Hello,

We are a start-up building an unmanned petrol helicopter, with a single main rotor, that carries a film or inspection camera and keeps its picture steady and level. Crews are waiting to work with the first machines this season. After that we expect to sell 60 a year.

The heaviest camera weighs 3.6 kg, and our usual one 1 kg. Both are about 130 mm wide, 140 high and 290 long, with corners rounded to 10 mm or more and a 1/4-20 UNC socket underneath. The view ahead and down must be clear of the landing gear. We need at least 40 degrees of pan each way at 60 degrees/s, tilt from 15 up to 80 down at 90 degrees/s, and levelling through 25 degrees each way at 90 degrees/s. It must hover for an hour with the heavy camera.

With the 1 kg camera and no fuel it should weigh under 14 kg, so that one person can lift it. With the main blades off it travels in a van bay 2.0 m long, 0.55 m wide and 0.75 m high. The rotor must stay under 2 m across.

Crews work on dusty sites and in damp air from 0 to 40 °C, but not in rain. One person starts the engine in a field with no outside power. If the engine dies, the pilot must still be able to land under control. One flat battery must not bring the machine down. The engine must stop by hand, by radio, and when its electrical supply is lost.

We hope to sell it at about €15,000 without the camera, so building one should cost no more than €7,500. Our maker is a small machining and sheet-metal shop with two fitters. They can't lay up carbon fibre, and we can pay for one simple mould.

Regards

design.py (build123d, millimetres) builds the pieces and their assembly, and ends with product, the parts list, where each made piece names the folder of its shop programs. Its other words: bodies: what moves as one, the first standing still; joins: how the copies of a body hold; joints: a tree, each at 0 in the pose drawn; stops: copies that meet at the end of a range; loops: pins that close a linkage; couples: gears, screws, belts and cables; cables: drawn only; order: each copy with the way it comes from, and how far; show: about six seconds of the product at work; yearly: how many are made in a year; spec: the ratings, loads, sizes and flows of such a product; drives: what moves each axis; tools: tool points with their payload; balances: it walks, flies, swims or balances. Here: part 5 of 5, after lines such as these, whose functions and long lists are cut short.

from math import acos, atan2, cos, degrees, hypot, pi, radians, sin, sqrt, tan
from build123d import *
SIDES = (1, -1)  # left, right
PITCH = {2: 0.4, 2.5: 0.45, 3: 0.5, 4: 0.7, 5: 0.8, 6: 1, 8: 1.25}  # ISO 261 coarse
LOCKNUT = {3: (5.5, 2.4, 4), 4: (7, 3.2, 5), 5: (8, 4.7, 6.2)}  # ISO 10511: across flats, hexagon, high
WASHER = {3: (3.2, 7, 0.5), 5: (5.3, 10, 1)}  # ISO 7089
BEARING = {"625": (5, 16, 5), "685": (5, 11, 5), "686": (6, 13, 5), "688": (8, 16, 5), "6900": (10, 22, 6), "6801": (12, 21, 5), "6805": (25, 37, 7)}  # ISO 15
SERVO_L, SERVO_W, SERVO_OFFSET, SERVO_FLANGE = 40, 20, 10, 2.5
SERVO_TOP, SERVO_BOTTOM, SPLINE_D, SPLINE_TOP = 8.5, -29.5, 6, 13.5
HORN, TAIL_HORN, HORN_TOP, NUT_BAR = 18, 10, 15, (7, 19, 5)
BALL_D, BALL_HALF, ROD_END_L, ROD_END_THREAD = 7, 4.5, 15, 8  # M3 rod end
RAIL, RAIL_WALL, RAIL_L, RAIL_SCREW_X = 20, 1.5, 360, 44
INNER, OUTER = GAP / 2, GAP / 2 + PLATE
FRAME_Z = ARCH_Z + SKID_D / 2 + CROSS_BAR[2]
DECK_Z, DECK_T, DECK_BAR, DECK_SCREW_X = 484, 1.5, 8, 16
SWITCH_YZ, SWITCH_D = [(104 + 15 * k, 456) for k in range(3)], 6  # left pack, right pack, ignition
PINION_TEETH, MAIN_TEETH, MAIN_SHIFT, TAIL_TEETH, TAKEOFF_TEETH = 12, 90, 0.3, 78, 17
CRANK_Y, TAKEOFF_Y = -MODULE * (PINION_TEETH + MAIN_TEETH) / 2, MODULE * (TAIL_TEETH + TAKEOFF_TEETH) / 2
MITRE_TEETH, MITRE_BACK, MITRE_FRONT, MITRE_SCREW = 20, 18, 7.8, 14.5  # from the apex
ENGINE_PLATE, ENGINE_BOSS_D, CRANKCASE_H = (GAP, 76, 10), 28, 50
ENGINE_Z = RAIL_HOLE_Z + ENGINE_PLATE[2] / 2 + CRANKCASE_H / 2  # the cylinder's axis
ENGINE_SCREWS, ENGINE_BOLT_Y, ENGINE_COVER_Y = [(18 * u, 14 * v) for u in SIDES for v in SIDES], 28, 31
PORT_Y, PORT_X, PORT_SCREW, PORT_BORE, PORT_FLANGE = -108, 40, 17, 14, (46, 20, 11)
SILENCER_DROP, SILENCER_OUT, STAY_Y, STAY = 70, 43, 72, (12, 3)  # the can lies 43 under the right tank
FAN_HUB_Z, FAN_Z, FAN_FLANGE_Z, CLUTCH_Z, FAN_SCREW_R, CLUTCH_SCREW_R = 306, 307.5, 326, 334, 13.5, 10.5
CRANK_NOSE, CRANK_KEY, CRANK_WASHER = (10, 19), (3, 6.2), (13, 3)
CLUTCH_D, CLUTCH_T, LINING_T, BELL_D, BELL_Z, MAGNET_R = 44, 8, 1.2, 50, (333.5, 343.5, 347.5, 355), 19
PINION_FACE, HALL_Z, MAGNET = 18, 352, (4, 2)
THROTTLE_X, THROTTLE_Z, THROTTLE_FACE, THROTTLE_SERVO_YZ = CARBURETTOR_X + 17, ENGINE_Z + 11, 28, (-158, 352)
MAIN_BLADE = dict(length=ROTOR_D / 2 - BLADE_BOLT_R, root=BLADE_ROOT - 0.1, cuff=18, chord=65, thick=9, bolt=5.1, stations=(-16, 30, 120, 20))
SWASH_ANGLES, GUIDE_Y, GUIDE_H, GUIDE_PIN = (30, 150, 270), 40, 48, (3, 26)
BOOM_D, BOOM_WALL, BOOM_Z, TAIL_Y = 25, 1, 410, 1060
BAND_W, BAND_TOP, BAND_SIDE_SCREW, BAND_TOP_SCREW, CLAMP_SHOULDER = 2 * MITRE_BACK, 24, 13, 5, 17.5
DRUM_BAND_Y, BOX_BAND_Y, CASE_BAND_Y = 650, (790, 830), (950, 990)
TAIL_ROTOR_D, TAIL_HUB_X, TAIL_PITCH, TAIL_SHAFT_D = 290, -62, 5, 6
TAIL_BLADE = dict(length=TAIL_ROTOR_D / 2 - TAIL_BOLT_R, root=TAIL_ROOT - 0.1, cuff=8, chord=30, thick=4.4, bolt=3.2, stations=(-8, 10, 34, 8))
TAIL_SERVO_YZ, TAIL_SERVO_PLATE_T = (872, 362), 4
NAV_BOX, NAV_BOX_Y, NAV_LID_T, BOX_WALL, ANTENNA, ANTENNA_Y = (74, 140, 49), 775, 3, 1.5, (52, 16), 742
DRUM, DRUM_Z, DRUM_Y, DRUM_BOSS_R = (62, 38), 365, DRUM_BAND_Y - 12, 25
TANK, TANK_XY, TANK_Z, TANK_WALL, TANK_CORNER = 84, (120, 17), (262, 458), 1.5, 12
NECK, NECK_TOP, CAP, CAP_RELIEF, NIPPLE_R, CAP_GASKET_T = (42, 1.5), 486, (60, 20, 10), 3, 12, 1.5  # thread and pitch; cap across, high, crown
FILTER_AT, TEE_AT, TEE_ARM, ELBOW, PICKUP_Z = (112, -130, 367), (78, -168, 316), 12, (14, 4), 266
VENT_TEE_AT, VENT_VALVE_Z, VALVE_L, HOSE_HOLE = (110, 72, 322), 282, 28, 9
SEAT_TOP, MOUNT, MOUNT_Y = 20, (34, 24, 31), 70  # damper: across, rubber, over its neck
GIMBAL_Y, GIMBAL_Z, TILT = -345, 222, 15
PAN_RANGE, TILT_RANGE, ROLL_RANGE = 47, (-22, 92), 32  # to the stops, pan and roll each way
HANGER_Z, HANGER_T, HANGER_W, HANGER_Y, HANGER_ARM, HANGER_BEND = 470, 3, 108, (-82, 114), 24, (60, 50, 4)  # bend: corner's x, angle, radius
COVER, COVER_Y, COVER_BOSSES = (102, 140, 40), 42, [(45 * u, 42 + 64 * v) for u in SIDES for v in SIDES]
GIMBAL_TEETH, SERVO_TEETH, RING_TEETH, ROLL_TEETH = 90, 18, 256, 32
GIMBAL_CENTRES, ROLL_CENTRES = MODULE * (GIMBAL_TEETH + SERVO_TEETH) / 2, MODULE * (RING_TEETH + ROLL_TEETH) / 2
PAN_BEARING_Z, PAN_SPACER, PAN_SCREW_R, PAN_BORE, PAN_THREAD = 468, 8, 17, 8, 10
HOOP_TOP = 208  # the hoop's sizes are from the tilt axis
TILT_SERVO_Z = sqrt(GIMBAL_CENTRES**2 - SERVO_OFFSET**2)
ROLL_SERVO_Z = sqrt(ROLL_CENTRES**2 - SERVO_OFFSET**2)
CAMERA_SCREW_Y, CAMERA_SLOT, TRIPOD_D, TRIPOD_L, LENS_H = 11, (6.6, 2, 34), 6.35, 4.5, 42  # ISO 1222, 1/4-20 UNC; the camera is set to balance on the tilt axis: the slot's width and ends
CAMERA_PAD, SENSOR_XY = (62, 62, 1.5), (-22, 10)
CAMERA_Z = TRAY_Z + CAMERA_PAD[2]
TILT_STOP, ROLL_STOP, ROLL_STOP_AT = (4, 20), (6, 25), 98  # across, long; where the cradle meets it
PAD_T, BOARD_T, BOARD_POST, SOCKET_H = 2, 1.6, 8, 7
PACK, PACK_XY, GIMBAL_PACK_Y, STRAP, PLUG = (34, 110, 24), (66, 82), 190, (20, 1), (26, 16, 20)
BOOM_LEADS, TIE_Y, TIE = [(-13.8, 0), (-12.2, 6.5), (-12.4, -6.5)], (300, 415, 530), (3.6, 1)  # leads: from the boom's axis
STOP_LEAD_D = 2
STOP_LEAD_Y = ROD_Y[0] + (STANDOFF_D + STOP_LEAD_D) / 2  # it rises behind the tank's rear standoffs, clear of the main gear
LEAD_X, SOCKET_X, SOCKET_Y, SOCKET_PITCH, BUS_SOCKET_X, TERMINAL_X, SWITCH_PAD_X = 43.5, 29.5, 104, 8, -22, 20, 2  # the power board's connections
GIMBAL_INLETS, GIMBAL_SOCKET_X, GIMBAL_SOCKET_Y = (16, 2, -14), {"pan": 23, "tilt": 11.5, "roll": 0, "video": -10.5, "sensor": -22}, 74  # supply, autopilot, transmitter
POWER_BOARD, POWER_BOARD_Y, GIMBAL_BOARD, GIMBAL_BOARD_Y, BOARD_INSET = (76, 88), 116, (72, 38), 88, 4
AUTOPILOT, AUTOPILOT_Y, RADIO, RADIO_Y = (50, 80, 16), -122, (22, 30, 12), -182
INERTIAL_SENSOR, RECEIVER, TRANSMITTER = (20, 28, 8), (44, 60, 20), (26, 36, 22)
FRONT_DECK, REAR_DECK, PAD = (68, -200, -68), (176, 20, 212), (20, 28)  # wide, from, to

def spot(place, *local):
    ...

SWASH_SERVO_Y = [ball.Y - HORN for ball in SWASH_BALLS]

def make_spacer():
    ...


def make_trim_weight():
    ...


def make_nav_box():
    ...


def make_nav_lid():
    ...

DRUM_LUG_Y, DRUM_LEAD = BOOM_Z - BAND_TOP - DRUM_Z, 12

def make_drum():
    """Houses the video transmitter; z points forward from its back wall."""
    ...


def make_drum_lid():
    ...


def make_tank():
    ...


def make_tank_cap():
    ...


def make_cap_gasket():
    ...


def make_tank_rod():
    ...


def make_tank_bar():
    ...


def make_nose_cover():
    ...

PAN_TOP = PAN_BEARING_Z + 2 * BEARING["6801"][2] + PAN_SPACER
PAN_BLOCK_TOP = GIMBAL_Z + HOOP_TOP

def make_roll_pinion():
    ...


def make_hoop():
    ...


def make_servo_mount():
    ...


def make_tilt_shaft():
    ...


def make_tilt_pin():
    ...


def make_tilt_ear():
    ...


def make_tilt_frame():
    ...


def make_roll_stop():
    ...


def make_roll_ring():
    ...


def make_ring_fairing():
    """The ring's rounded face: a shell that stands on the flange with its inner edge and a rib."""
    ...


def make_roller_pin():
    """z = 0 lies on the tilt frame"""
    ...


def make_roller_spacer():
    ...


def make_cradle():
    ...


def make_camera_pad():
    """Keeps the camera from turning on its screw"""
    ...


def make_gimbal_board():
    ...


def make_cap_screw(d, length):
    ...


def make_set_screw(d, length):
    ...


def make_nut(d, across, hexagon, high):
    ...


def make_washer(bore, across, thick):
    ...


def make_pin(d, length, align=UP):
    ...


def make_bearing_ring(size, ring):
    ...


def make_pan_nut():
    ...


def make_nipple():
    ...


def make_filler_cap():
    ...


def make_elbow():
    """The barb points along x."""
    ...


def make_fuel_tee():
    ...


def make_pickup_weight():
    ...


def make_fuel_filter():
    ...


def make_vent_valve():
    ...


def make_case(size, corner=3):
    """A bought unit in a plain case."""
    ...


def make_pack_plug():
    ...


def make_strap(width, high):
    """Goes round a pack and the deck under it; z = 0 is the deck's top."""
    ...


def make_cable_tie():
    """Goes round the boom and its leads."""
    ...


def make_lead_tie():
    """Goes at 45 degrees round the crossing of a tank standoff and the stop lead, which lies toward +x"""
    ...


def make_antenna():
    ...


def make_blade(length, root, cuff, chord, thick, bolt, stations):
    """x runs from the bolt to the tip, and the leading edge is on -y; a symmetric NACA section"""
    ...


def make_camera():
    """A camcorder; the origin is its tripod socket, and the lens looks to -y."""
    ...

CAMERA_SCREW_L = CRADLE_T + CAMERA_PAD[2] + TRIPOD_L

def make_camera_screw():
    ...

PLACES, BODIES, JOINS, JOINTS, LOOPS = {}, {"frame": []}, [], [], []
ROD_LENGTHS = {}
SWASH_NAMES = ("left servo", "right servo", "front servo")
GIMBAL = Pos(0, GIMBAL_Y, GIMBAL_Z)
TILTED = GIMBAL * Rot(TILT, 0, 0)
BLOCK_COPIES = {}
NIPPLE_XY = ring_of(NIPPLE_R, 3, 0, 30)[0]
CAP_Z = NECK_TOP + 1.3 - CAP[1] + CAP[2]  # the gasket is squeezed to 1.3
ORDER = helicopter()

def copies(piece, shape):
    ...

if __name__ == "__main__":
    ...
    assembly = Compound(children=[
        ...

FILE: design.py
        *copies("Nut M12x1", make_pan_nut()),  # Nut M12x1
        *copies("Gimbal board", make_gimbal_board()),  # Gimbal board
        *copies("Nose cover", make_nose_cover()),  # Nose cover
        *copies("Screw M3x45", make_cap_screw(3, 45)),  # Screw M3x45
        *copies("Roll ring", make_roll_ring()),  # Roll ring
        *copies("Ring fairing", make_ring_fairing()),  # Ring fairing
        *copies("Cradle", make_cradle()),  # Cradle
        *copies("Camera pad", make_camera_pad()),  # Camera pad
        *copies("Foam pad", make_case((*PAD, PAD_T), 1)),  # Foam pad
        *copies("Inertial sensor", make_case(INERTIAL_SENSOR, 2)),  # Inertial sensor
        *copies("Locknut M3", make_nut(3, *LOCKNUT[3])),  # Locknut M3
        *copies("Roller pin", make_roller_pin()),  # Roller pin
        *copies("625 inner", make_bearing_ring("625", "inner")),  # 625 inner
        *copies("625 outer", make_bearing_ring("625", "outer")),  # 625 outer
        *copies("Roller spacer", make_roller_spacer()),  # Roller spacer
        *copies("Tilt frame", make_tilt_frame()),  # Tilt frame
        *copies("Tilt ear", make_tilt_ear()),  # Tilt ear
        *copies("Tilt stop", make_pin(*TILT_STOP)),  # Tilt stop
        *copies("Roll stop", make_roll_stop()),  # Roll stop
        *copies("Roll pinion", make_roll_pinion()),  # Roll pinion
        *copies("Tilt shaft", make_tilt_shaft()),  # Tilt shaft
        *copies("Set screw M4x6", make_set_screw(4, 6)),  # Set screw M4x6
        *copies("Tilt pin", make_tilt_pin()),  # Tilt pin
        *copies("Hoop", make_hoop()),  # Hoop
        *copies("Hoop spacer", make_spacer()),  # Hoop spacer
        *copies("Servo mount", make_servo_mount()),  # Servo mount
        *copies("Tank", make_tank()),  # Tank
        *copies("Pickup weight", make_pickup_weight()),  # Pickup weight
        *copies("Cap gasket", make_cap_gasket()),  # Cap gasket
        *copies("Tank cap", make_tank_cap()),  # Tank cap
        *copies("Nipple", make_nipple()),  # Nipple
        *copies("Filler cap", make_filler_cap()),  # Filler cap
        *copies("Elbow", make_elbow()),  # Elbow
        *copies("Set screw M4x20", make_set_screw(4, 20)),  # Set screw M4x20
        *copies("Tank bar", make_tank_bar()),  # Tank bar
        *copies("Tank rod", make_tank_rod()),  # Tank rod
        *copies("Fuel filter", make_fuel_filter()),  # Fuel filter
        *copies("Fuel tee", make_fuel_tee()),  # Fuel tee
        *copies("Vent valve", make_vent_valve()),  # Vent valve
        *copies("Autopilot", make_case(AUTOPILOT)),  # Autopilot
        *copies("Radio", make_case(RADIO, 2)),  # Radio
        *copies("Pack pad", make_case((*PAD, PAD_T), 1)),  # Pack pad
        *copies("Servo pack", make_case(PACK)),  # Servo pack
        *copies("Pack strap", make_strap(PACK[0], PACK[2])),  # Pack strap
        *copies("Pack plug", make_pack_plug()),  # Pack plug
        *copies("Gimbal pack", make_case(PACK)),  # Gimbal pack
        *copies("Cable tie", make_cable_tie()),  # Cable tie
        *copies("Lead tie", make_lead_tie()),  # Lead tie
        *copies("Nav box", make_nav_box()),  # Nav box
        *copies("Satellite receiver", make_case(RECEIVER)),  # Satellite receiver
        *copies("Nav lid", make_nav_lid()),  # Nav lid
        *copies("Antenna", make_antenna()),  # Antenna
        *copies("Drum", make_drum()),  # Drum
        *copies("Video transmitter", make_case(TRANSMITTER, 2)),  # Video transmitter
        *copies("Drum lid", make_drum_lid()),  # Drum lid
        *copies("Camera", make_camera()),  # Camera
        *copies("Camera screw", make_camera_screw()),  # Camera screw
        *copies("Trim weight", make_trim_weight()),  # Trim weight
        *copies("Main blade", make_blade(**MAIN_BLADE)),  # Main blade
        *copies("Washer M5", make_washer(*WASHER[5])),  # Washer M5
        *copies("Screw M5x35", make_cap_screw(5, 35)),  # Screw M5x35
        *copies("Locknut M5", make_nut(5, *LOCKNUT[5])),  # Locknut M5
        *copies("Tail blade", make_blade(**TAIL_BLADE)),  # Tail blade
        *copies("Screw M3x22", make_cap_screw(3, 22)),  # Screw M3x22
    ])

# ---- What the pieces are
AL, HARD_AL, SHEET_AL, SHAFT, ACETAL, NYLON, RUBBER = "aluminium 6061-T6", "aluminium 7075-T6", "aluminium 5052-H32", "hardened shaft steel", "acetal (POM)", "PA12", "rubber NBR"
BLACK, BLUE, TEAL, OLIVE, WHITE, BRIGHT = "#1b1b1d anodised aluminium", "#1c4a86 anodised aluminium", "#2f4d50 anodised aluminium", "#45483a anodised aluminium", "#e2e2dc paint", "aluminium"
MADE = [
    (AL, WHITE, ["Runner", "Arch", "Nose tube", "Boom", "Strut"]),
    (AL, BLACK, ["Side frame", "Front deck", "Rear deck", "Hoop", "Tilt frame", "Tank standoff", "Pan block", "Servo mount", "Tilt ear", "Tail servo plate", "Pan housing", "Servo pinion", "Roll ring", "Pan stop", "Roll stop",
                 "Shroud lid"]),
    (SHEET_AL, BLACK, ["Hanger", "Cradle", "Swash guide"]),
    (AL, BLUE, ["Nose bracket", "Damper seat", "Boom band", "Hoop spacer", "Swash lower ring"]),
    (AL, TEAL, ["Outrigger"]),
    (AL, OLIVE, ["Fin"]),
    (AL, BRIGHT, ["Cross bar", "Saddle", "Rail", "Spacer", "Deck bar", "Frame brace", "Nut bar", "Large block", "Small block", "Engine plate", "Pinion collar", "Mast collar", "Driver hub", "Driver arm", "Knuckle",
                  "Head button", "Boom plug", "Drive tube", "Boom clamp", "Tail plate", "Tail spacer", "Tail link", "Pitch yoke", "Slider ring", "Bellcrank", "Crank post", "Tank bar", "Pan spacer", "Roller spacer",
                  "Pan sleeve", "Fork arm", "Fork spacer", "Strut plug", "Silencer stay"]),
    (HARD_AL, BRIGHT, ["Fan hub", "Bell", "Gear hub", "Swash upper ring", "Hub", "Grip", "Grip spacer", "Tail grip", "Pan shaft", "Tilt shaft", "Tilt pin"]),
    (SHAFT, "steel", ["Mast", "Spindle", "Tail shaft", "Drive stub"]),
    ("case-hardening steel 16MnCr5", "steel", ["Pinion", "Take-off shaft", "Freewheel sleeve"]),
    ("alloy steel 42CrMo4", "steel", ["Clutch", "Tail hub", "Spindle collar", "Thrust shim", "Tail shim", "Crank washer", "Spindle washer", "Roller pin"]),
    ("brass C360", "brass", ["Pivot bush", "Long bush", "Link bush", "Guide spool"]),
    ("mild steel S235", "zinc steel", ["Trim weight"]),
    ("copper", "copper", ["Exhaust gasket"]),
    ("phosphor bronze", "bronze", ["Slider sleeve"]),
    ("phenolic laminate", "brown plastic", ["Lining", "Insulator"]),
    ("PA6-GF30", "white plastic", ["Main gear", "Tail gear"]),
    (ACETAL, "#1b1b1d plastic", ["Gimbal gear", "Roll pinion", "Tank rod"]),
    (ACETAL, "#d5d29a plastic", ["Tank cap"]),
    ("HDPE", "#cfcc8a plastic", ["Tank"]),
    (NYLON, "#1b1b1d plastic", ["Fan", "Shroud", "Nose cover", "Gear case", "Ring fairing"]),
    (NYLON, "#e6e6e2 plastic", ["Nav box", "Nav lid", "Drum", "Drum lid"]),
    (RUBBER, "black rubber", ["Head damper", "Tube damper", "Cap gasket", "Camera pad", "Grip plug", "Tail grip seal"]),
    ("card", "#5d6a5e plastic", ["Intake gasket"]),  # gasket paper
    ("FR4", "green", ["Power board", "Gimbal board"]),
]
PIECES = {name: {"folder": name.lower().replace("-", "").replace(" ", "_"), "material": material, "finish": finish} for material, finish, names in MADE for name in names}
PIECES["Hoop spacer"]["folder"], PIECES["Pan stop"]["folder"] = PIECES["Spacer"]["folder"], PIECES["Tank standoff"]["folder"]


def thread(d, start, end, male=False, pitch=None):
    return {"male": male, "d": d, "pitch": pitch or PITCH[d], "from": list(start), "to": list(end)}


def buy(name, sold_as, material, finish, grams, *threads):
    PIECES[name] = {"bought": sold_as, "material": material, "finish": finish, "grams": grams, **({"threads": list(threads)} if threads else {})}


PIECES["Pinion"]["threads"] = [thread(8, (0, 0, -2.5), (0, 0, BELL_Z[1] - BELL_Z[3]), True)]
PIECES["Bell"]["threads"] = [thread(8, (0, 0, BELL_Z[3] - BELL_Z[0]), (0, 0, BELL_Z[1] - BELL_Z[0]))]
PIECES["Tank"]["threads"] = [thread(NECK[0], (0, 0, NECK_TOP - TANK_Z[0]), (0, 0, CAP_Z - TANK_Z[0] - 2), True, NECK[1])]
PIECES["Tank cap"]["threads"] = [thread(NECK[0], (0, 0, 0), (0, 0, CAP[1] - CAP[2] - CAP_RELIEF), pitch=NECK[1])]
PIECES["Pan shaft"]["threads"] = [thread(12, (0, 0, PAN_TOP + PAN_THREAD - PAN_BLOCK_TOP), (0, 0, PAN_TOP + 1 - PAN_BLOCK_TOP), True, 1)]

BEARING_GRAMS = {"625": 5, "685": 2, "686": 3, "688": 4, "6900": 10, "6801": 6, "6805": 22}

# Every screw in tapped metal goes in with medium thread lock, against the engine's shaking.
STANDARDS = {"Screw": "ISO4762", "Button screw": "ISO7380", "Set screw": "ISO4026", "Locknut": "ISO10511", "Nut": "ISO4035", "Washer": "ISO7089", "Tapping screw": "TAPPING", "Standoff": "STANDOFF", "Pin": "ISO2338"}
for name in PLACES:
    kind, _, size = name.rpartition(" ")
    if kind in STANDARDS and name not in PIECES:
        PIECES[name] = {"bought": f"{STANDARDS[kind]} {size}"}
    elif kind in BEARING:
        buy(name, f"ball bearing {kind}-2RS, with rubber seals", "steel", "steel", round(BEARING_GRAMS[kind] * (0.3 if size == "inner" else 0.7), 1))
PIECES.update({name: {"bought": f"ROD M3x{length}"} for name, length in ROD_LENGTHS.items()})
PIECES.update({"Magnet": {"bought": "MAGNET %gx%g" % MAGNET}, "Guide pin": {"bought": "ISO2338 %gx%g" % GUIDE_PIN}, "Tilt stop": {"bought": "ISO2338 %gx%g" % TILT_STOP}})

ENGINE, CARBURETTOR = "two-stroke petrol engine 32 cc, 2.4 kW at 10500 rpm, with magneto", "diaphragm carburettor, 14 mm bore"
buy("Engine", ENGINE, "aluminium", "#77797b paint", 1260,
    *[thread(5, (*p, s * CRANKCASE_H / 2), (*p, s * (CRANKCASE_H / 2 - 14))) for s in SIDES for p in ENGINE_SCREWS],
    *[thread(5, (s * PORT_X, y, 0), (s * (PORT_X - PORT_FLANGE[2]), y, 0)) for s in SIDES for y in (PORT_Y - CRANK_Y + v * PORT_SCREW for v in SIDES)])
buy("Crankshaft", ENGINE, "steel", "steel", 75, thread(6, (0, 0, FAN_HUB_Z - ENGINE_Z + CRANK_NOSE[1]), (0, 0, FAN_HUB_Z - ENGINE_Z + CRANK_NOSE[1] - 16)))
buy("Starter", "recoil starter for a 32 cc engine", "PA6-GF30", "#1b1b1d plastic", 130)
buy("Carburettor", CARBURETTOR, "aluminium", BRIGHT, 100)
buy("Throttle lever", CARBURETTOR, "steel", "steel", 8, thread(3, (HORN, 0, 0), (HORN, 0, -3.9)))
buy("Air filter", "foam air filter for a 22 mm spigot", "foam", "#3a3a3c plastic", 6)
buy("Silencer", "silencer for a 32 cc engine, with a boss for a stay", "aluminium", BRIGHT, 195,
    thread(4, *[(STAY_Y - PORT_Y, ENGINE_Z - FRAME_Z - RAIL_WALL + depth, SILENCER_OUT) for depth in (0, 8)]))
buy("Main blade", "carbon main rotor blade 800 mm, root 14 mm with a 5 mm bush, balanced, for 1800 rpm", "carbon fibre", "#33363c paint", 255)
for use, d, length, shank, grams in (("main blade", 5, 35, 24, 7.3), ("mast", 4, 30, 22, 4)):  # only the plain shank lies where they are sheared and bent
    buy(f"Screw M{d}x{length}", f"{use} bolt, socket cap screw M{d} x {length}, class 12.9, with a plain shank of {shank} mm", "steel", "blackened steel", grams,
        thread(d, (0, 0, -shank), (0, 0, -length), True))
buy("Tail blade", "carbon tail rotor blade 105 mm, root 6 mm with a 3 mm bush", "carbon fibre", "#1b1b1d plastic", 7)
for name, sold_as, grams in (("Servo", "metal-geared servo 7.4 V, 2 Nm, 60 degrees in 0.12 s, 4 A stalled", 62), ("Tail servo", "tail servo 7.4 V, 0.8 Nm, 60 degrees in 0.06 s, 2.5 A stalled", 56),
                             ("Gimbal servo", "multi-turn serial servo with magnetic encoder 11.1 V, 0.6 Nm, 900 degrees/s, 1 A stalled", 58)):
    buy(name, sold_as, "aluminium", "#1b1b1d plastic", grams)
    buy(name + " output", sold_as, "steel", "steel", 2, thread(3, (0, 0, SPLINE_TOP), (0, 0, SPLINE_TOP - 8)))
for name, reach in (("Servo arm", HORN), ("Tail servo arm", TAIL_HORN)):
    buy(name, f"servo arm {reach} mm, 25-tooth spline", "aluminium", BRIGHT, 2, thread(3, (reach, 0, SPLINE_TOP), (reach, 0, SPLINE_TOP - 3)))
for name, sold_as, material, finish, grams in (("Rod end", "ball link M3", "PA6-GF30", "#1b1b1d plastic", 0.7), ("Strut end", "aluminium rod end M3", "aluminium", BRIGHT, 1.3)):
    buy(name, sold_as, material, finish, grams, thread(3, (ROD_END_L, 0, 0), (ROD_END_L - ROD_END_THREAD, 0, 0)))
    buy(name + " ball", sold_as, "steel", "steel", 1.1)
buy("Slider ball", "spherical bearing 3 x 10", "steel", "steel", 1.1)
buy("Slider race", "spherical bearing 3 x 10", "brass", "brass", 1.2)
buy("Switch", "toggle switch 28 V 4 A, bush M6 x 0.75", "steel", "chrome", 4, thread(SWITCH_D, (0, 0, 8), (0, 0, 0), True, 0.75))
for name, sold_as, grams in (("51100", "thrust ball bearing 51100", (7, 12)), ("F8-16", "thrust ball bearing F8-16M", (1.6, 2.4)), ("F5-10", "thrust ball bearing F5-10M", (0.5, 0.8))):
    buy(name + " housing washer", sold_as, "steel", "steel", grams[0])
    buy(name + " shaft washer", sold_as, "steel", "steel", grams[1])
buy("Swash ball", "spherical plain bearing GE10", "steel", "steel", 7)
buy("Swash race", "spherical plain bearing GE10", "steel", "steel", 5)
buy("One-way clutch", "drawn cup roller clutch HFL2026", "steel", "steel", 40)
buy("Freewheel felt", "oiled felt ring 26 x 31 x 1.5", "fabric", "black fabric", 0.1)
buy("Mast felt", "oiled felt ring 24 x 30 x 8.5", "fabric", "black fabric", 0.7)
buy("Mitre gear", "hardened mitre gear, module 1, 20 teeth, bore 6", "steel", "blackened steel", 17, thread(3, (7, 0, MITRE_SCREW), (TAIL_SHAFT_D / 2, 0, MITRE_SCREW)))
buy("Case plug", "blanking plug for a 4.4 mm hole", RUBBER, "black rubber", 0.1)
buy("Nut M12x1", "self-locking bearing nut GUK M12 x 1", "steel", "zinc steel", 11, thread(12, (0, 0, 0), (0, 0, 7.6), pitch=1))
buy("Damper", "silicone gel mount 34 mm, M4 stud and socket", "aluminium", "#e6e6e2 plastic", 24, thread(4, (0, 0, 0), (0, 0, -7), True), thread(4, (0, 0, MOUNT[2]), (0, 0, MOUNT[2] - 10)))
buy("Hall sensor", "Hall speed sensor 5 V in a holder", "PA6", "#1b1b1d plastic", 3, thread(3, (0, 0, 0), (0, 0, 8)))
buy("Runner plug", "tube plug 14 mm", "rubber EPDM", "#3a3a3c rubber", 2)
buy("Nose plug", "tube plug 20 mm", "rubber EPDM", "#3a3a3c rubber", 4)
buy("Shim 12x15", "shim ring 12 x 15 x 1", "steel", "steel", 0.5)
buy("Nipple", "fuel nipple M5 for 3 mm tube", "brass", "brass", 2, thread(5, (0, 0, 0), (0, 0, -CAP[2] - 1), True))
buy("Elbow", "fuel elbow M5 for 3 mm tube", "brass", "brass", 4, thread(5, (0, 0, 0), (0, 0, -CAP[2] - 1), True))
buy("Filler cap", "cap for a 4 mm fuel nipple", RUBBER, "black rubber", 0.4)
buy("Fuel tee", "tee for 3 mm fuel tube", "PA6", "white plastic", 0.6)
buy("Pickup weight", "fuel pickup weight for 3 mm tube", "brass", "brass", 7)
buy("Fuel filter", "in-line petrol filter for 3 mm tube", "PA6", "#d2601e plastic", 5)
buy("Vent valve", "two-way tank vent valve for 3 mm petrol tube, opens outward at 0.07 bar", "PA6", "white plastic", 1.5)
buy("Hose grommet", "grommet 9 mm for 5 mm tube", RUBBER, "black rubber", 0.3)
buy("Foam pad", "double-sided foam tape 20 x 28 x 2", "foam", "#3a3a3c plastic", 0.3)
buy("Pack pad", "self-adhesive hook-and-loop pad 20 x 28", "fabric", "#3a3a3c plastic", 0.3)
buy("Grommet", "oblong grommet 60 x 9", "rubber EPDM", "black rubber", 1.2)
buy("Cable tie", "cable tie 3.6 x 140", "PA6", "white plastic", 0.6)
buy("Lead tie", "cable tie 3.6 x 100", "PA6", "white plastic", 0.3)
buy("Pack strap", "hook-and-loop strap 20 mm", "fabric", "black fabric", 3)
buy("Servo pack", "lithium polymer pack 7.4 V 3.3 Ah with protection and thermistor", "plastic", "#3a3234 plastic", 185)
buy("Gimbal pack", "lithium polymer pack 11.1 V 2.2 Ah with protection and thermistor", "plastic", "#3a3234 plastic", 185)
buy("Pack plug", "two-pole battery plug 30 A", "PA6", "#b42432 plastic", 9)
buy("Autopilot", "helicopter autopilot with gyros and governor 5 V 2 W", "plastic", "#1b1b1d plastic", 70)
buy("Radio", "radio receiver 2.4 GHz 5 V", "plastic", "#1b1b1d plastic", 12)
buy("Inertial sensor", "inertial sensor module 5 V", "plastic", "#1b1b1d plastic", 6)
buy("Satellite receiver", "satellite receiver with compass 5 V", "plastic", "#1b1b1d plastic", 60)
buy("Antenna", "satellite patch antenna 52 mm", "plastic", "#8a8d90 plastic", 50)
buy("Video transmitter", "video transmitter 5.8 GHz 12 V 2 W", "aluminium", BRIGHT, 35)
buy("Camera", "camcorder with its own battery", "plastic", "#222224 plastic", 1000, thread(TRIPOD_D, (0, 0, 0), (0, 0, 5.5), pitch=1.27))
buy("Camera screw", "camera screw 1/4-20 UNC", "steel", "steel", 9, thread(TRIPOD_D, (0, 0, 0), (0, 0, -CAMERA_SCREW_L), True, 1.27))

AXES = ("rotor", "throttle", *SWASH_NAMES, "tail pitch", "pan", "tilt", "roll")


def lead(d, finish, *corners):
    """A cable along straight runs with round bends. A corner is a point on the frame, or (body, point)."""
    bodies, points = zip(*[(c[0], Vector(c[1])) if isinstance(c[0], str) else ("frame", Vector(c)) for c in corners])
    ways = [(b - a).normalized() for a, b in zip(points, points[1:])]
    wants = [0] + [6 * d * tan(radians(a.get_angle(b)) / 2) for a, b in zip(ways, ways[1:])] + [0]
    shares = [min(1, (b - a).length / (wants[k] + wants[k + 1] or 1)) for k, (a, b) in enumerate(zip(points, points[1:]))]
    through = [(bodies[0], points[0], ways[0])]
    for k in range(1, len(ways)):
        cut = wants[k] * min(shares[k - 1:k + 1])
        before, after, half = ways[k - 1], ways[k], radians(ways[k - 1].get_angle(ways[k])) / 2
        crown = [(bodies[k], points[k] + (after - before).normalized() * cut * tan(half / 2), (before + after).normalized())] if half > 0.4 else []
        through += [(bodies[k], points[k] - before * cut, before), *crown, (bodies[k], points[k] + after * cut, after)]
    through.append((bodies[-1], points[-1], ways[-1]))
    apart = [a for a, b in zip(through, through[1:]) if (a[1] - b[1]).length > 0.5] + through[-1:]
    return {"d": d, "finish": finish, "through": [[body, list(point), list(way)] for body, point, way in apart]}


def to_socket(s, k, lane, x=SOCKET_X):
    """Along a lane under the rear deck, up through its slot and down into socket k of the power board."""
    y, top = SOCKET_Y + k * SOCKET_PITCH, BOARD_TOP + SOCKET_H
    return [(s * LEAD_X, y, LANE_Z[lane]), (s * LEAD_X, y, top + 13), (s * abs(x), y, top + 13), (s * abs(x), y, top)]


def along_boom(k, *ys):
    return [(BOOM_LEADS[k][0], y, BOOM_Z + BOOM_LEADS[k][1]) for y in ys]


def on_gimbal(body, *points):
    return [(body, spot(GIMBAL if body == "pan" else TILTED, *p)) for p in points]


def through_pan(name, dx, dy):
    """From its socket on the gimbal board, over the pan servo and down the hollow pan shaft."""
    x, y, over = GIMBAL_SOCKET_X[name], GIMBAL_Y + GIMBAL_SOCKET_Y, HANGER_Z + HANGER_T + COVER[2] - 5
    return [(x, y, GIMBAL_BOARD_TOP + SOCKET_H), (x, y, over), (dx, GIMBAL_Y + dy, over), (dx, GIMBAL_Y + dy, PAN_BEARING_Z), *on_gimbal("pan", (dx, dy, HOOP_TOP - 26 - dx))]

def over_tilt(n):
    """Down the right of the hoop and in a slack loop to the back of the tilt frame; n counts the leads side by side."""
    return on_gimbal("pan", (-100, 4 * n - 6, 174), (-150, 4 * n - 6, 108), (-200 + 16 * n, 4 * n - 6, 88), (-150, 4 * n - 6, 52)) + on_gimbal("tilt", (-134 + 3 * n, 24 + 3 * n, 30))


BOARD_TOP, GIMBAL_BOARD_TOP, LANE_Z = DECK_Z + BOARD_POST + BOARD_T, HANGER_Z + BOARD_POST + BOARD_T, (478, 475, 472, 469)
CAP_TOP, INLET_Y, NAV_LEAD_Z = CAP_Z + CAP[1] + ELBOW[1], GIMBAL_Y + GIMBAL_BOARD_Y + GIMBAL_BOARD[1] / 2, BOOM_Z + BAND_TOP + 10
SERVO_BACK, INLET_Z, PAD_TOP = OUTER - SERVO_BOTTOM, GIMBAL_BOARD_TOP + 4, DECK_Z + DECK_T + PAD_T
WIRE, RED_WIRE, HOSE, VENT = "black rubber", "#8a2a24 rubber", "#b8b060 rubber", "#c9c6a6 rubber"

# Supply rails
#   7.4 V, 19.2 A with all servos stalled, 4 A in flight: two packs, each through its own 20 A fuse, transistor and switch, so that either carries the load.
#       With both switches off the flight servos and the autopilot are cut, the engine stops, and the gimbal board cuts its own servos.
#       Swash and throttle servos (4 A each, 5 A fuses) and tail servo (2.5 A, 3 A fuse): a fuse, a socket and a flat lead of 0.33 mm2 each,
#       those for 4 A with doubled supply contacts; their signals come from the autopilot on the bus lead.
#   5 V, 0.7 A: a 2 A fuse and a regulator on the power board; autopilot and radio (bus lead), Hall sensor, satellite receiver with compass (own leads).
#   11.1 V, 3.3 A: the gimbal pack, through a 5 A fuse on the gimbal board; pan, tilt and roll servo with their encoders (1 A each), video transmitter.
#       At each start the gimbal's axes creep to their stops and count from there. The leads through the pan shaft have JST GH plugs, which pass its bore.
#   5 V, 0.1 A: a regulator on the gimbal board; its controller and the inertial sensor on the cradle. The camera has its own battery.
#   Ignition: the engine's magneto, which the stop lead earths through the ignition switch or the break contact of the relay on the power board.
#       The engine runs only while the autopilot holds that relay in: a stop by radio, a dead autopilot or a lost supply all stop it.
CABLES = [
    *[lead(3.5, RED_WIRE, (s * (PACK_XY[0] - PLUG[0] / 2), 19, PAD_TOP + 11), (s * 40, 19, PAD_TOP + 11), (s * 40, 40, PAD_TOP + 11), (s * TERMINAL_X, 58, BOARD_TOP + 5), (s * TERMINAL_X, POWER_BOARD_Y - POWER_BOARD[1] / 2 + 1, BOARD_TOP + 5))
      for s in SIDES],  # servo packs
    *[lead(2, WIRE, (INNER - 15, y, z), (SWITCH_PAD_X, y, z), (SWITCH_PAD_X, y, BOARD_TOP - BOARD_T)) for y, z in SWITCH_YZ],
    lead(2, WIRE, (10, THROTTLE_SERVO_YZ[0] + 30, HALL_Z), (10, -84, HALL_Z), (LEAD_X, -84, HALL_Z), (LEAD_X, -84, LANE_Z[0]), *to_socket(1, 0, 0)),  # throttle servo
    lead(2, WIRE, (SERVO_BACK, SWASH_SERVO_Y[2], 468), (71, SWASH_SERVO_Y[2], 468), (71, 12, 468), (LEAD_X, 60, LANE_Z[1]), *to_socket(1, 1, 1)),  # front servo
    *[lead(2, WIRE, (s * 54, SWASH_SERVO_Y[0] + SERVO_W / 2, 464), (s * 54, 24, 464), (s * LEAD_X, 60, LANE_Z[2]), *to_socket(s, 2, 2)) for s in SIDES],  # left and right servo
    lead(STOP_LEAD_D, RED_WIRE, (16, -5, ENGINE_Z), (LEAD_X, -5, ENGINE_Z), (LEAD_X, STOP_LEAD_Y, 258), (LEAD_X, STOP_LEAD_Y, LANE_Z[3]), *to_socket(1, 3, 3)),  # stop lead
    lead(4.5, WIRE, (-16, -5, ENGINE_Z), (-47, -5, ENGINE_Z), (-47, -5, 300), (-47, -170, 300), (-47, -170, ENGINE_Z), (-7, -170, ENGINE_Z)),  # spark plug
    lead(3, WIRE, (-AUTOPILOT[0] / 2, -112, PAD_TOP + 8), (-LEAD_X, -112, PAD_TOP + 8), (-LEAD_X, -88, PAD_TOP + 4), (-LEAD_X, -60, LANE_Z[0]), *to_socket(-1, 0, 0, BUS_SOCKET_X)),  # bus
    lead(2, WIRE, (-24, CRANK_Y - 5, HALL_Z), (-24, -80, HALL_Z), (-LEAD_X, -80, HALL_Z), (-LEAD_X, -80, LANE_Z[1]), *to_socket(-1, 1, 1)),  # Hall sensor
    lead(2, WIRE, (-46, TAIL_SERVO_YZ[0] - 30, TAIL_SERVO_YZ[1]), (-46, 815, TAIL_SERVO_YZ[1]), (-36, 740, 408), (-21, DRUM_BAND_Y + 18, BOOM_Z), (-21, DRUM_BAND_Y - 17, BOOM_Z), *along_boom(0, 590, 270), (-LEAD_X, 225, 440),
         (-LEAD_X, 190, LANE_Z[2]), *to_socket(-1, 4, 2)),  # tail servo
    lead(2, WIRE, (-16, NAV_BOX_Y - 52, NAV_LEAD_Z), (-16, DRUM_Y, NAV_LEAD_Z), *along_boom(1, 590, 275), (-LEAD_X, 225, 452), (-LEAD_X, 195, LANE_Z[0]), *to_socket(-1, 5, 0)),  # satellite receiver
    lead(2, WIRE, (0, ANTENNA_Y - ANTENNA[0] / 2, 492), (0, 696, 492), (0, 696, NAV_LEAD_Z), (0, NAV_BOX_Y - 52, NAV_LEAD_Z)),  # antenna
    lead(2, WIRE, (-4, RADIO_Y + RADIO[1] / 2, PAD_TOP + 5), (-4, AUTOPILOT_Y - AUTOPILOT[1] / 2, PAD_TOP + 5)),  # radio
    lead(3, RED_WIRE, (PACK[1] / 2 + PLUG[1], GIMBAL_PACK_Y, PAD_TOP + 13), (86, GIMBAL_PACK_Y, PAD_TOP + 13), (86, GIMBAL_PACK_Y - 6, 476), (66, 140, 477), (66, -150, 477), (50, -196, 470), (GIMBAL_INLETS[0], -214, INLET_Z),
         (GIMBAL_INLETS[0], INLET_Y, INLET_Z)),  # gimbal pack, slack over the dampers
    lead(2, WIRE, (18, AUTOPILOT_Y - AUTOPILOT[1] / 2, PAD_TOP + 6), (18, -200, PAD_TOP + 6), (GIMBAL_INLETS[1], -220, INLET_Z), (GIMBAL_INLETS[1], INLET_Y, INLET_Z)),  # autopilot to gimbal
    lead(2.5, WIRE, (GIMBAL_INLETS[2], INLET_Y, INLET_Z), (GIMBAL_INLETS[2], -214, INLET_Z), (-50, -196, 470), (-66, -150, 477), (-66, 170, 477), (-44, 228, 424), *along_boom(2, 275, 542),
         (0, 578, DRUM_Z + DRUM_LEAD), (0, DRUM_Y - BOX_WALL - PAD_T - TRANSMITTER[2], DRUM_Z + DRUM_LEAD)),  # video transmitter
    lead(2, WIRE, (GIMBAL_SOCKET_X["pan"], GIMBAL_Y + GIMBAL_SOCKET_Y, GIMBAL_BOARD_TOP + SOCKET_H), (GIMBAL_SOCKET_X["pan"], GIMBAL_Y + GIMBAL_SOCKET_Y, 498), (GIMBAL_SOCKET_X["pan"], GIMBAL_Y + GIMBAL_CENTRES, 498),
         (SERVO_OFFSET, GIMBAL_Y + GIMBAL_CENTRES, 498)),  # pan servo
    lead(2, WIRE, *through_pan("tilt", 1.6, 1.6), *on_gimbal("pan", (100, 0, 174), (152, 0, 112), (152, 0, TILT_SERVO_Z + SERVO_W / 2))),  # tilt servo
    lead(2, RED_WIRE, *through_pan("roll", 1.6, -1.6), *over_tilt(0), *on_gimbal("tilt", (-108, 24, 30), (-108, 26, 70), (-60, 38, ROLL_SERVO_Z), (-SERVO_L / 2, 38, ROLL_SERVO_Z))),  # roll servo
    lead(2, WIRE, *through_pan("sensor", -1.6, -1.6), *over_tilt(1), *on_gimbal("tilt", (-122, 27, -30)), *on_gimbal("roll", (-82, 44, -86), (-52, SENSOR_XY[1], -66), (SENSOR_XY[0] - INERTIAL_SENSOR[0] / 2, SENSOR_XY[1], -66))),
    lead(2, WIRE, *through_pan("video", -1.6, 1.6), *over_tilt(2), *on_gimbal("tilt", (-116, 32, -20)), *on_gimbal("roll", (-92, 72, -56), (-70, CAMERA_SCREW_Y + 88, -36), (-42, CAMERA_SCREW_Y + 88, -36))),  # camera
]
for s in SIDES:  # fuel tube of 3 mm bore: pickup, cap to filter, filter to tee, vent to its tee
    x, y, (fx, fy, fz), (tx, ty, tz) = s * TANK_XY[0], TANK_XY[1] - NIPPLE_R, FILTER_AT, TEE_AT
    vent_x, (vx, vy, vz) = x - s * NIPPLE_XY[0], VENT_TEE_AT
    to_tee = [(vx, vy, 440), (vx, vy, vz + TEE_ARM)] if s > 0 else [(vent_x, vy, 440), (vent_x, vy, vz), (vx - TEE_ARM, vy, vz)]
    CABLES += [lead(5, HOSE, (x, y, PICKUP_Z + 20), (x, y, CAP_Z + CAP[1] - CAP[2] - 9)),
               lead(5, HOSE, (x, y - ELBOW[0], CAP_TOP), (x, -22, CAP_TOP), (s * 78, -84, 480), (s * 78, -96, 432), (s * fx, fy, fz + 44), (s * fx, fy, fz + 24)),
               lead(5, HOSE, (s * fx, fy, fz - 24), (s * fx, fy, tz + 8), (s * (fx + 2), ty, tz), (tx + s * TEE_ARM, ty, tz)),
               lead(5, VENT, (vent_x, TANK_XY[1] + NIPPLE_XY[1] + ELBOW[0], CAP_TOP), (vent_x, 62, CAP_TOP), *to_tee)]
CABLES += [lead(5, HOSE, (tx, ty, tz - TEE_ARM), (tx, ty, 280), (THROTTLE_X, -160, ENGINE_Z - 11), (THROTTLE_X, PORT_Y - 19, ENGINE_Z - 11)),  # tee to carburettor
           lead(5, VENT, (vx, vy, vz - TEE_ARM), (vx, vy, VENT_VALVE_Z + VALVE_L / 2)),
           lead(5, VENT, (vx, vy, VENT_VALVE_Z - VALVE_L / 2), (vx, vy, 248), (128, -12, 256), (128, -12, 192))]  # the one open end is on the left, away from the silencer

product = {
    "name": "Petrol camera helicopter with a nose ring gimbal",
    "yearly": 60,
    "pieces": PIECES,
    "bodies": BODIES,
    "joins": JOINS,
    "joints": JOINTS,
    "loops": LOOPS,
    "stops": [
        *[{"joint": "pan", "at": s * PAN_RANGE, "between": ["Hoop-2", "Pan stop-1"]} for s in SIDES],
        *[{"joint": "tilt", "at": end - TILT, "between": ["Tilt stop-1", BLOCK_COPIES["tilt block 1"]]} for end in TILT_RANGE],
        *[{"joint": "roll", "at": s * ROLL_RANGE, "between": ["Cradle-1", f"Roll stop-{k}"]} for k, s in enumerate(SIDES, 1)],
    ],
    "couples": [
        {"follows": "bell", "drive": "rotor", "ratio": MAIN_TEETH / PINION_TEETH, "between": ["Pinion-1", "Main gear-1"]},
        {"follows": "crank", "drive": "bell", "ratio": 1, "between": ["Clutch-1", "Lining-1"], "friction": True},
        {"follows": "take-off", "drive": "rotor", "ratio": TAIL_TEETH / TAKEOFF_TEETH, "between": ["Take-off shaft-1", "Tail gear-1"]},
        {"follows": "drive tube", "drive": "take-off", "ratio": 1, "between": ["Mitre gear-2", "Mitre gear-1"]},
        {"follows": "tail rotor", "drive": "drive tube", "ratio": 1, "between": ["Mitre gear-4", "Mitre gear-3"]},
        {"follows": "pan pinion", "drive": "pan", "ratio": -GIMBAL_TEETH / SERVO_TEETH, "between": ["Servo pinion-1", "Gimbal gear-1"]},
        {"follows": "tilt pinion", "drive": "tilt", "ratio": -GIMBAL_TEETH / SERVO_TEETH, "between": ["Servo pinion-2", "Gimbal gear-2"]},
        {"follows": "roll pinion", "drive": "roll", "ratio": -RING_TEETH / ROLL_TEETH, "between": ["Roll pinion-1", "Roll ring-1"]},
    ],
    "drives": [
        {"joint": "rotor", "by": ["Engine-1", "Crankshaft-1"], "rated": 12, "peak": 13, "speed": 8400},
        *[{"joint": name, "by": [f"Servo-{k}", f"Servo output-{k}"], "rated": 1, "peak": 2, "speed": 500} for k, name in enumerate(("right servo", "left servo", "front servo", "throttle"), 1)],
        {"joint": "tail pitch", "by": ["Tail servo-1", "Tail servo output-1"], "rated": 0.4, "peak": 0.8, "speed": 1000},
        {"joint": "pan", "by": ["Gimbal servo-1", "Gimbal servo output-1"], "rated": 2, "peak": 2.8, "speed": 60},
        {"joint": "roll", "by": ["Gimbal servo-2", "Gimbal servo output-2"], "rated": 3.2, "peak": 4.4, "speed": 90},
        {"joint": "tilt", "by": ["Gimbal servo-3", "Gimbal servo output-3"], "rated": 2, "peak": 2.8, "speed": 90},
    ],
    "tools": [{"on": "Cradle-1", "at": list(spot(TILTED, 0, 0, CAMERA_Z + LENS_H)), "payload_kg": 3.6}],  # with it, its 0.9 kg of trim weights and full tanks, a hover takes 1.85 of the engine's 2.4 kW
    "balances": True,
    "cables": CABLES,
    "order": ORDER,
    "show": [
        {"move": dict(zip(AXES, values)), "seconds": 1.5, "steady": True} for values in (
            (360, 30, 9, 9, 9, 18, 0, 0, 0),
            (900, 25, 5, 5, -3, 9, 35, 45, 0),
            (1440, 25, -2, 6, 2, -18, -35, 10, 25),
            (1800, 0, 0, 0, 0, 0, 0, 0, 0))
    ],
    "spec": {"grams": 10700,
             "volts": 7.4},
}
